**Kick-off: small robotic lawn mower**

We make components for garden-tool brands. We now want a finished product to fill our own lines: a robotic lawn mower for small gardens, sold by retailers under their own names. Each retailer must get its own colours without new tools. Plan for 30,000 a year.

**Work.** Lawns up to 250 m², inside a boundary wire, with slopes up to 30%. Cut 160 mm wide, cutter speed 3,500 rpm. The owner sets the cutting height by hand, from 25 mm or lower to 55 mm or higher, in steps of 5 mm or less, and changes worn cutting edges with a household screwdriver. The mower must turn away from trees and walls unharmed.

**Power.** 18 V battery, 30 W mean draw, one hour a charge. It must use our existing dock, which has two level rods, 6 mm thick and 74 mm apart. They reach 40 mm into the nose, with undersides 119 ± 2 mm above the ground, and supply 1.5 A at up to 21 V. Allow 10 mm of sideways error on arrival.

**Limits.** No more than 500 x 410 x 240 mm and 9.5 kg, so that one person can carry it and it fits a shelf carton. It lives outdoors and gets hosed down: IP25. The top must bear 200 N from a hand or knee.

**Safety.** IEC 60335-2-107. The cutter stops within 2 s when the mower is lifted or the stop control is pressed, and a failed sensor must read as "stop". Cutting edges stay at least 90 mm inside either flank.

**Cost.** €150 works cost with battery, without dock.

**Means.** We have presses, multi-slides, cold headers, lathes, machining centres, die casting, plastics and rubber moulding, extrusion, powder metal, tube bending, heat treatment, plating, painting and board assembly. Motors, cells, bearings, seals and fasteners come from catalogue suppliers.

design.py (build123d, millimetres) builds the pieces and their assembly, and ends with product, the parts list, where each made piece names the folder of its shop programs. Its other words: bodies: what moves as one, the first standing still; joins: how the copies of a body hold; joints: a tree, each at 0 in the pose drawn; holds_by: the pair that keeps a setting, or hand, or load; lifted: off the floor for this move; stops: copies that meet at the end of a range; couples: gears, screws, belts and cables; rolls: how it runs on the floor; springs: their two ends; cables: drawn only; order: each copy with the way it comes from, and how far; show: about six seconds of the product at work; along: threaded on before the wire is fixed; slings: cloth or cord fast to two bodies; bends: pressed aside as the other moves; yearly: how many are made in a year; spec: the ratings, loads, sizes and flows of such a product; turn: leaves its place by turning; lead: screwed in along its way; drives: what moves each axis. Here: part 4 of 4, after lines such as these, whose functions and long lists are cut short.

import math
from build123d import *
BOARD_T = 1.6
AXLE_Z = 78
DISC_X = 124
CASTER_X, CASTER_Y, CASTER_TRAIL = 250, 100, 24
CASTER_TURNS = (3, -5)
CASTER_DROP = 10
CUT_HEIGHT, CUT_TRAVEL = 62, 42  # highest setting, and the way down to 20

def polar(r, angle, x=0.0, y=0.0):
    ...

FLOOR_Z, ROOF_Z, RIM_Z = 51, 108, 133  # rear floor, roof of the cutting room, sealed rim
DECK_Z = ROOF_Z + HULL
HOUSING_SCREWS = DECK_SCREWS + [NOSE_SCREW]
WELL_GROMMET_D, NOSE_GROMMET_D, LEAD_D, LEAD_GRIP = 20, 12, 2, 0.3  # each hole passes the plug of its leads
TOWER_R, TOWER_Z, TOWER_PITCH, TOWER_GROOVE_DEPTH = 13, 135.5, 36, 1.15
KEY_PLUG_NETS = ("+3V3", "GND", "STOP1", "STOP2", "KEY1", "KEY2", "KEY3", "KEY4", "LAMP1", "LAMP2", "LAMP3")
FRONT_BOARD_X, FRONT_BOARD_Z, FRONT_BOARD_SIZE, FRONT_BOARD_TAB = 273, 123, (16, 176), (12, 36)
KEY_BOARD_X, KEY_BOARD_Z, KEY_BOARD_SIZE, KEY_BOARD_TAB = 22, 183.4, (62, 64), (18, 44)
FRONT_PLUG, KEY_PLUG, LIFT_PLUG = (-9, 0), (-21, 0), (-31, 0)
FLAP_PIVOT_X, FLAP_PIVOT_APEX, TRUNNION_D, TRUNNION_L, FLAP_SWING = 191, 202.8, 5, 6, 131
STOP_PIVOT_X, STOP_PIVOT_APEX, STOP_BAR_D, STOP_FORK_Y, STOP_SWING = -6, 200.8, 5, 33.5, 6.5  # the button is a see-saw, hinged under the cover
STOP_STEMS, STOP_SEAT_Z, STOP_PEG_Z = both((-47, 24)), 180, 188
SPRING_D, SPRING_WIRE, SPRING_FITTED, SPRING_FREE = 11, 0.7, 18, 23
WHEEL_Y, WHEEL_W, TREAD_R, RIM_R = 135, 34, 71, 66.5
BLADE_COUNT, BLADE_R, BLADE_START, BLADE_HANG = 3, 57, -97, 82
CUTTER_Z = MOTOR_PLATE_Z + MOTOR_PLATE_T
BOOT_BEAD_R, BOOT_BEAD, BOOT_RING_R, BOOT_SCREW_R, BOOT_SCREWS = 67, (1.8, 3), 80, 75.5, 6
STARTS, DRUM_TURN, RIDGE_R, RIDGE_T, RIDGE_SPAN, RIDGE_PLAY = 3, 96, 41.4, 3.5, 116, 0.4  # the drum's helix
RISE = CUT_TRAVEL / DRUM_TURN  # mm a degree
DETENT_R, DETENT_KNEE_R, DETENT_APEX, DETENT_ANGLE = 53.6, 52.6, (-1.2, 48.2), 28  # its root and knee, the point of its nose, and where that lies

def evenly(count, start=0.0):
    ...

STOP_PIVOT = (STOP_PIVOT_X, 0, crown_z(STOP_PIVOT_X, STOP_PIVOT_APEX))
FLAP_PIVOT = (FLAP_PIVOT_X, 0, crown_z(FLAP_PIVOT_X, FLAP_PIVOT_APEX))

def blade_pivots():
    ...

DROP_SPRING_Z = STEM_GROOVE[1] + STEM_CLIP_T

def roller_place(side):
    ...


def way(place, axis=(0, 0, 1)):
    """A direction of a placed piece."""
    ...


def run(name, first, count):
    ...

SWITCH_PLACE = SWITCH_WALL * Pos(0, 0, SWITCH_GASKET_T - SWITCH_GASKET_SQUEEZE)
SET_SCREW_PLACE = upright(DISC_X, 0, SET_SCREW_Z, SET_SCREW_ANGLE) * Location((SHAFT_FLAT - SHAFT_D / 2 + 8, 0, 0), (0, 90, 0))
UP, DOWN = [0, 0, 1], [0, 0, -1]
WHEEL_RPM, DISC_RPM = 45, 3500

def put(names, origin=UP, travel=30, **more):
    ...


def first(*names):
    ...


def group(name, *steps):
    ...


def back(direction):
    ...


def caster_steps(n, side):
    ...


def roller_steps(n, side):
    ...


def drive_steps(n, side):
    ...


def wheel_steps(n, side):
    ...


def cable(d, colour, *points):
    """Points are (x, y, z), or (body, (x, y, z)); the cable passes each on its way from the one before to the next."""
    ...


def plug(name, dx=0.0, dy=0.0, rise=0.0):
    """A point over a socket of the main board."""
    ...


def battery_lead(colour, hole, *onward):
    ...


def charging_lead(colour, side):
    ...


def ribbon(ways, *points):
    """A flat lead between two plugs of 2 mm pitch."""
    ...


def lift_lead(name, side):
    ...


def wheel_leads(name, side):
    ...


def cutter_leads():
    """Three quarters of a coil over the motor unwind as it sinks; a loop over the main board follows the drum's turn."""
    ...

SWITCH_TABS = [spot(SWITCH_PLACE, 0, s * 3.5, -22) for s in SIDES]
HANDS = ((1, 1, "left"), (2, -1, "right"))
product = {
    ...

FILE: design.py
    "joins": [
        ["Trim-1", "Top cover-1", "weld"], *[[f"Roller half-{n}", f"Roller half-{n + 1}", "weld"] for n in (1, 3)],  # ultrasonic; drawn as welded, without the ridges that melt
        ["Key panel-1", "Top cover-1", "glue"], ["Main switch-1", "Chassis-1", "snap"],
        *[[f"Blade insert-{n}", "Cutting disc-1", "press"] for n in (1, 2, 3)],  # pressed in hot
        *[[f"Wheel bearing inner ring-{n}", f"Wheel shaft-{n}", "glue"] for n in (1, 2)],  # anaerobic retaining compound of medium strength, put on the shaft's root only, which the seal never reaches
        *[join for n in (1, 2) for join in (
            [f"Shaft seal-{n}", f"Motor mount-{n}", "press"], [f"Tyre-{n}", f"Wheel rim-{n}", "overmould"], [f"Wheel cover-{n}", f"Wheel rim-{n}", "snap"], [f"Caster stem-{n}", f"Caster fork-{n}", "press"],
            [f"Lift magnet-{n}", f"Caster stem-{n}", "glue"], [f"Stop magnet-{n}", "Stop button-1", "glue"], [f"Flap magnet-{n}", "Flap-1", "glue"], [f"Vent membrane-{n}", "Chassis-1", "weld"],
            [f"Foam pad-{n}", "Battery pack-1", "glue"])],
    ],
    "joints": [
        *[{"name": f"{hand} wheel", "type": "hinge", "on": "chassis", "moves": f"{hand} wheel", "at": [0, s * (WHEEL_Y + WHEEL_W / 2), AXLE_Z], "axis": [0, 1, 0]} for _, s, hand in HANDS],
        {"name": "height knob", "type": "hinge", "on": "chassis", "moves": "drum", "at": [DISC_X, 0, DECK_Z], "axis": UP, "range": [0, DRUM_TURN], "holds_by": ["Detent spring-1", "Height drum-1"]},
        {"name": "cutting height", "type": "slide", "on": "chassis", "moves": "carrier", "at": [DISC_X, 0, ROOF_Z], "axis": UP, "range": [-CUT_TRAVEL, 0]},
        {"name": "cutting disc", "type": "hinge", "on": "carrier", "moves": "disc", "at": [DISC_X, 0, CUTTER_Z], "axis": UP},
        *[{"name": f"blade {n}", "type": "hinge", "on": "disc", "moves": f"blade {n}", "at": [DISC_X + x, y, CUT_HEIGHT], "axis": UP} for n, (x, y) in enumerate(blade_pivots(), 1)],
        # The casters swivel without end, and the mower's weight holds them in
        *[{"name": f"{hand} caster", "type": "turn-slide", "on": "chassis", "moves": f"{hand} caster", "at": [CASTER_X, s * CASTER_Y, ROOF_Z], "axis": UP, "range": {"slide": [-CASTER_DROP, 0], "turn": [-180, 180]}, "holds_by": "load", "lifted": True} for _, s, hand in HANDS],
        *[{"name": f"{hand} roller", "type": "hinge", "on": f"{hand} caster", "moves": f"{hand} roller", "at": list(roller_place(s).position), "axis": way(roller_place(s))} for _, s, hand in HANDS],
        {"name": "flap", "type": "hinge", "on": "chassis", "moves": "flap", "at": list(FLAP_PIVOT), "axis": [0, 1, 0], "range": [0, FLAP_SWING], "holds_by": "hand"},
        {"name": "stop button", "type": "hinge", "on": "chassis", "moves": "stop button", "at": list(STOP_PIVOT), "axis": [0, -1, 0], "range": [0, STOP_SWING]},
    ],
    "stops": [
        *[{"joint": "height knob", "at": at, "between": ["Height drum-1", "Chassis-1"]} for at in (0, DRUM_TURN)],
        *[{"joint": f"{hand} caster.slide", "at": at, "between": [f"{name}-{n}", f"Caster socket-{n}"]} for n, _, hand in HANDS for at, name in ((0, "Caster fork"), (-CASTER_DROP, "Stem clip"))],
        {"joint": "flap", "at": 0, "between": ["Flap-1", "Top cover-1"]}, {"joint": "flap", "at": FLAP_SWING, "between": ["Flap-1", "Trim-1"]},
        {"joint": "stop button", "at": 0, "between": ["Stop button-1", "Upper housing-1"]}, {"joint": "stop button", "at": STOP_SWING, "between": ["Stop button-1", "Upper housing-1"]},
    ],
    "couples": [{"follows": "cutting height", "drive": "height knob", "ratio": -RISE, "starts": STARTS, "between": ["Motor cup-1", "Height drum-1"]}],
    "bends": [["Detent spring-1", "Height drum-1"]],
    "slings": [["Boot-1", "chassis", "carrier"]],  # the bellows is clamped to both, and unfolds between them
    "springs": [
        *[{"copy": f"Stop spring-{n}", "from": ["chassis", [x, y, STOP_SEAT_Z]], "to": ["stop button", [x, y, STOP_SEAT_Z + SPRING_FITTED]]} for n, (x, y) in enumerate(STOP_STEMS, 1)],
        *[{"copy": f"Caster spring-{n}", "from": [f"{hand} caster", [CASTER_X, s * CASTER_Y, DROP_SPRING_Z]], "to": ["chassis", [CASTER_X, s * CASTER_Y, TOWER_Z]]} for n, s, hand in HANDS],
    ],
    "drives": [
        *[{"joint": f"{hand} wheel", "by": [f"Wheel gearbox-{n}", f"Wheel shaft-{n}"], "rated": 3, "peak": 4.5, "speed": 6 * WHEEL_RPM} for n, _, hand in HANDS],
        {"joint": "cutting disc", "by": ["Blade motor-1", "Blade motor shaft-1"], "rated": 0.14, "peak": 0.3, "speed": 6 * DISC_RPM},
    ],
    "rolls": {"along": [1, 0, 0], "wheels": [["left wheel", "Tyre-1"], ["right wheel", "Tyre-2"]]},
    # Rails. VBAT 15 to 21 V, 9 A at most: battery pack, plug, main switch, J1, fuse. VM: VBAT behind the stop switch, which either stop channel or the controller opens.
    # VLOGIC, through two diodes: from the dock, which so wakes a flat mower, or from VBAT behind a switch that opens under about 15.5 V unless the controller holds it.
    # From VLOGIC: +12V 0.1 A (gate drivers) and +5V 2 A (motors' Hall encoders, buzzer); from +5V: +3V3 0.15 A (controller, sensors, keys). Charging: the dock gives 1.5 A, up to 21 V, through the contacts (the left one is plus: red, to pin 1), J2, fuse and charge switch.
    # No plug fits the socket of another job: battery Mini-Fit, blade motor VH, wheel motors XH with three ways, charger XH with two.
    # Each motor has a FAN7888 and six MOSFETs on VM, and brakes by shorting its windings. Wheel motors, 1 A rated and 1.5 A peak: J3 and J10 (encoder) left, J4 and J11 right, blue leads.
    # Blade motor, 3 A rated and 6 A peak: J5 and J12 (encoder and thermistor), black leads with a coil inside the drum.
    # Boundary coils: J6, flat lead. Lift sensors: J7 and J8, ribbons. Keys, lamps and both channels of the stop button: J9, flat lead. A lost magnet, sensor or wire reads as stop.
    "cables": [
        *battery_lead("red", 1, (-54, -83, 145), (-54, -100, 124), (-52, -99, 96), (-60, *SWITCH_TABS[1][1:]), SWITCH_TABS[1]),
        cable(LEAD_D, "red", SWITCH_TABS[0], (-58, *SWITCH_TABS[0][1:]), (-44, -100, 96), (-30, -98, 140), plug("battery", -4, -7, 28), plug("battery", -2.1, 2.75, 20), plug("battery", -2.1, 2.75)),
        *battery_lead("black", 2, (-40, -68, 155), plug("battery", -8, 7, 29), plug("battery", 2.1, 2.75, 20), plug("battery", 2.1, 2.75)),
        *battery_lead("blue", 0, (-43, -66, 158), plug("battery", -8, 0, 30), plug("battery", 2.1, -2.75, 20), plug("battery", 2.1, -2.75)),
        charging_lead("red", 1), charging_lead("black", -1), *wheel_leads("left motor", 1), *wheel_leads("right motor", -1), *cutter_leads(), *lift_lead("left lift", 1), *lift_lead("right lift", -1),
        *ribbon(4, (FRONT_BOARD_X + FRONT_PLUG[0], 0, FRONT_BOARD_Z + BOARD_T), (263, 0, 141), (240, -10, 148), (185, -52, 148), (124, -68, 148), (70, -44, 152), plug("boundary", 3, -2, 14), plug("boundary")),
        *ribbon(len(KEY_PLUG_NETS), (KEY_BOARD_X + KEY_PLUG[0], 0, KEY_BOARD_Z), (KEY_BOARD_X + KEY_PLUG[0] - 2, 0, 173), (-28, 4, 170), (-60, 9, 164), (-71, 13, 155), (-60, 16, 149), (-44, 19, 157),
                plug("keys", -2, 0, 14), plug("keys")),  # long enough to lift the housing and unplug it
    ],
    "order": [
        first("Chassis-1"), put(run("Vent membrane", 1, 2), UP, 90), put("Well grommet-1"), put("Nose grommet-1", [1, 0, 0], 10),  # each grommet goes in on its harness
        group("switch", first("Main switch-1"), put("Switch gasket-1", back(way(SWITCH_PLACE)), 30)), put("@switch", way(SWITCH_PLACE), 30),
        *caster_steps(1, 1), *caster_steps(2, -1), put(run("Tower screw", 1, 4)), *drive_steps(1, 1), *drive_steps(2, -1),
        group("height adjuster", first("Height drum-1"), {"put": ["Motor cup-1"], "path": [[0, 0, 10], [0, 0, 80]], "lead": 360 * RISE, "at": [DISC_X, 0, 0]}),
        put("@height adjuster", UP, 90), put("Drum retainer-1", UP, 90), {"put": ["Detent spring-1"], "path": [[*polar(5, DETENT_ANGLE), 0], [0, 0, 50]]}, put(run("Retainer screw", 1, 3)),
        put("Boot-1", DOWN, 70), put("Boot ring-1", DOWN, 70), put(run("Boot screw", 1, BOOT_SCREWS), DOWN),
        group("cutter motor", first("Blade motor-1", "Blade motor shaft-1"), put("Motor plate-1", DOWN), put(run("Motor screw with thread lock", 1, 4), DOWN, 15)),
        put("@cutter motor", DOWN, 110), put(run("Plate screw", 1, 3), DOWN), put("Cable seal-1"), put("Drum cap-1"), put(run("Cap screw", 1, 3)),
        put(run("Charging contact", 1, 2), UP, 50), *[put([f"Ring terminal-{n}", f"Terminal sleeve-{n}"]) for n in (1, 2)], put(run("Contact screw", 1, 4)),
        put(["Main board-1", "Boundary board-1"]), put(run("Board screw", 1, 10)), put("Main seal-1"),
        group("housing", first("Upper housing-1"), put("Key mat-1", DOWN, 90), put("Key board-1", DOWN, 60), put(run("Board screw", 11, 4), DOWN, 60), put("Knob O-ring-1")),
        put("@housing", UP, 70), put(run("Housing screw", 1, len(HOUSING_SCREWS))), put("Height knob-1"), put("Bonded seal-9"), put("Knob screw-1"), put(run("Stop spring", 1, 2)),
        group("button", first("Stop button-1"), put(run("Stop magnet", 1, 2), UP, 20)), put("@button"), put(run("Keeper washer", 1, 2)), put(run("Keeper screw", 1, 2)),
        *wheel_steps(1, 1), *wheel_steps(2, -1),
        group("shell", first("Top cover-1"), put(run("Catch screw", 1, 2)), group("knob flap", first("Flap-1"), put(run("Flap magnet", 1, 2), DOWN, 10)), put("@knob flap"), put("Trim-1"), put("Key panel-1"),
              put("Left flank-1", [0, 1, 0], 90), put("Right flank-1", [0, -1, 0], 90), put(run("Flank screw", 1, 6), DOWN)),
        put("@shell", UP, 170), put(run("Shell screw", 1, 4), DOWN, 150), *roller_steps(1, 1), *roller_steps(2, -1),
        put("Disc hub-1", DOWN), put("Hub set screw with thread lock-1", way(SET_SCREW_PLACE), 15), put("Guard-1", DOWN, 60), put(run("Guard screw", 1, 3), DOWN),
        group("blade disc", first("Cutting disc-1"), put(run("Blade insert", 1, 3), UP, 12)), put("@blade disc", DOWN), put("Hub plate-1", DOWN), put(run("Disc screw with thread lock", 1, 3), DOWN),
        put(run("Blade", 1, 3), DOWN), put(run("Blade screw with thread lock", 1, 3), DOWN),
        group("battery", first("Battery pack-1"), put("Foam pad-1", DOWN, 10), put("Foam pad-2", UP, 10)), put("Battery plug-1", DOWN, 40), put("@battery", DOWN, 80),
        group("hatch", first("Battery lid-1"), put("Lid gasket-1")), put("@hatch", DOWN), put(run("Lid screw", 1, 4), DOWN),
    ],
    "show": [
        {"move": {"flap": 90}, "seconds": 0.6},
        {"move": {"height knob": 64}, "seconds": 0.9},
        {"move": {"flap": 0, "left caster.turn": 90 - CASTER_TURNS[0], "right caster.turn": 90 - CASTER_TURNS[1]}, "seconds": 0.7},
        {"move": {"cutting disc": 720, **{f"blade {n}": (a - BLADE_HANG + 180) % 360 - 180 for n, a in enumerate(evenly(BLADE_COUNT, BLADE_START), 1)}}, "seconds": 0.8},
        {"move": {"roll": 600, "cutting disc": 6480, "left roller": 1040, "right roller": 1040}, "seconds": 2.6, "steady": True},
        {"move": {"stop button": STOP_SWING, "cutting disc": 6840}, "seconds": 0.4},
        {"move": {"stop button": 0}, "seconds": 0.3},
    ],
    "spec": {"grams": 8200, "size": [450, 372, 210], "volts": 18, "watts": 30, "run_hours": 1, "ip": 25, "use": "outdoor", "rpm": DISC_RPM},
}
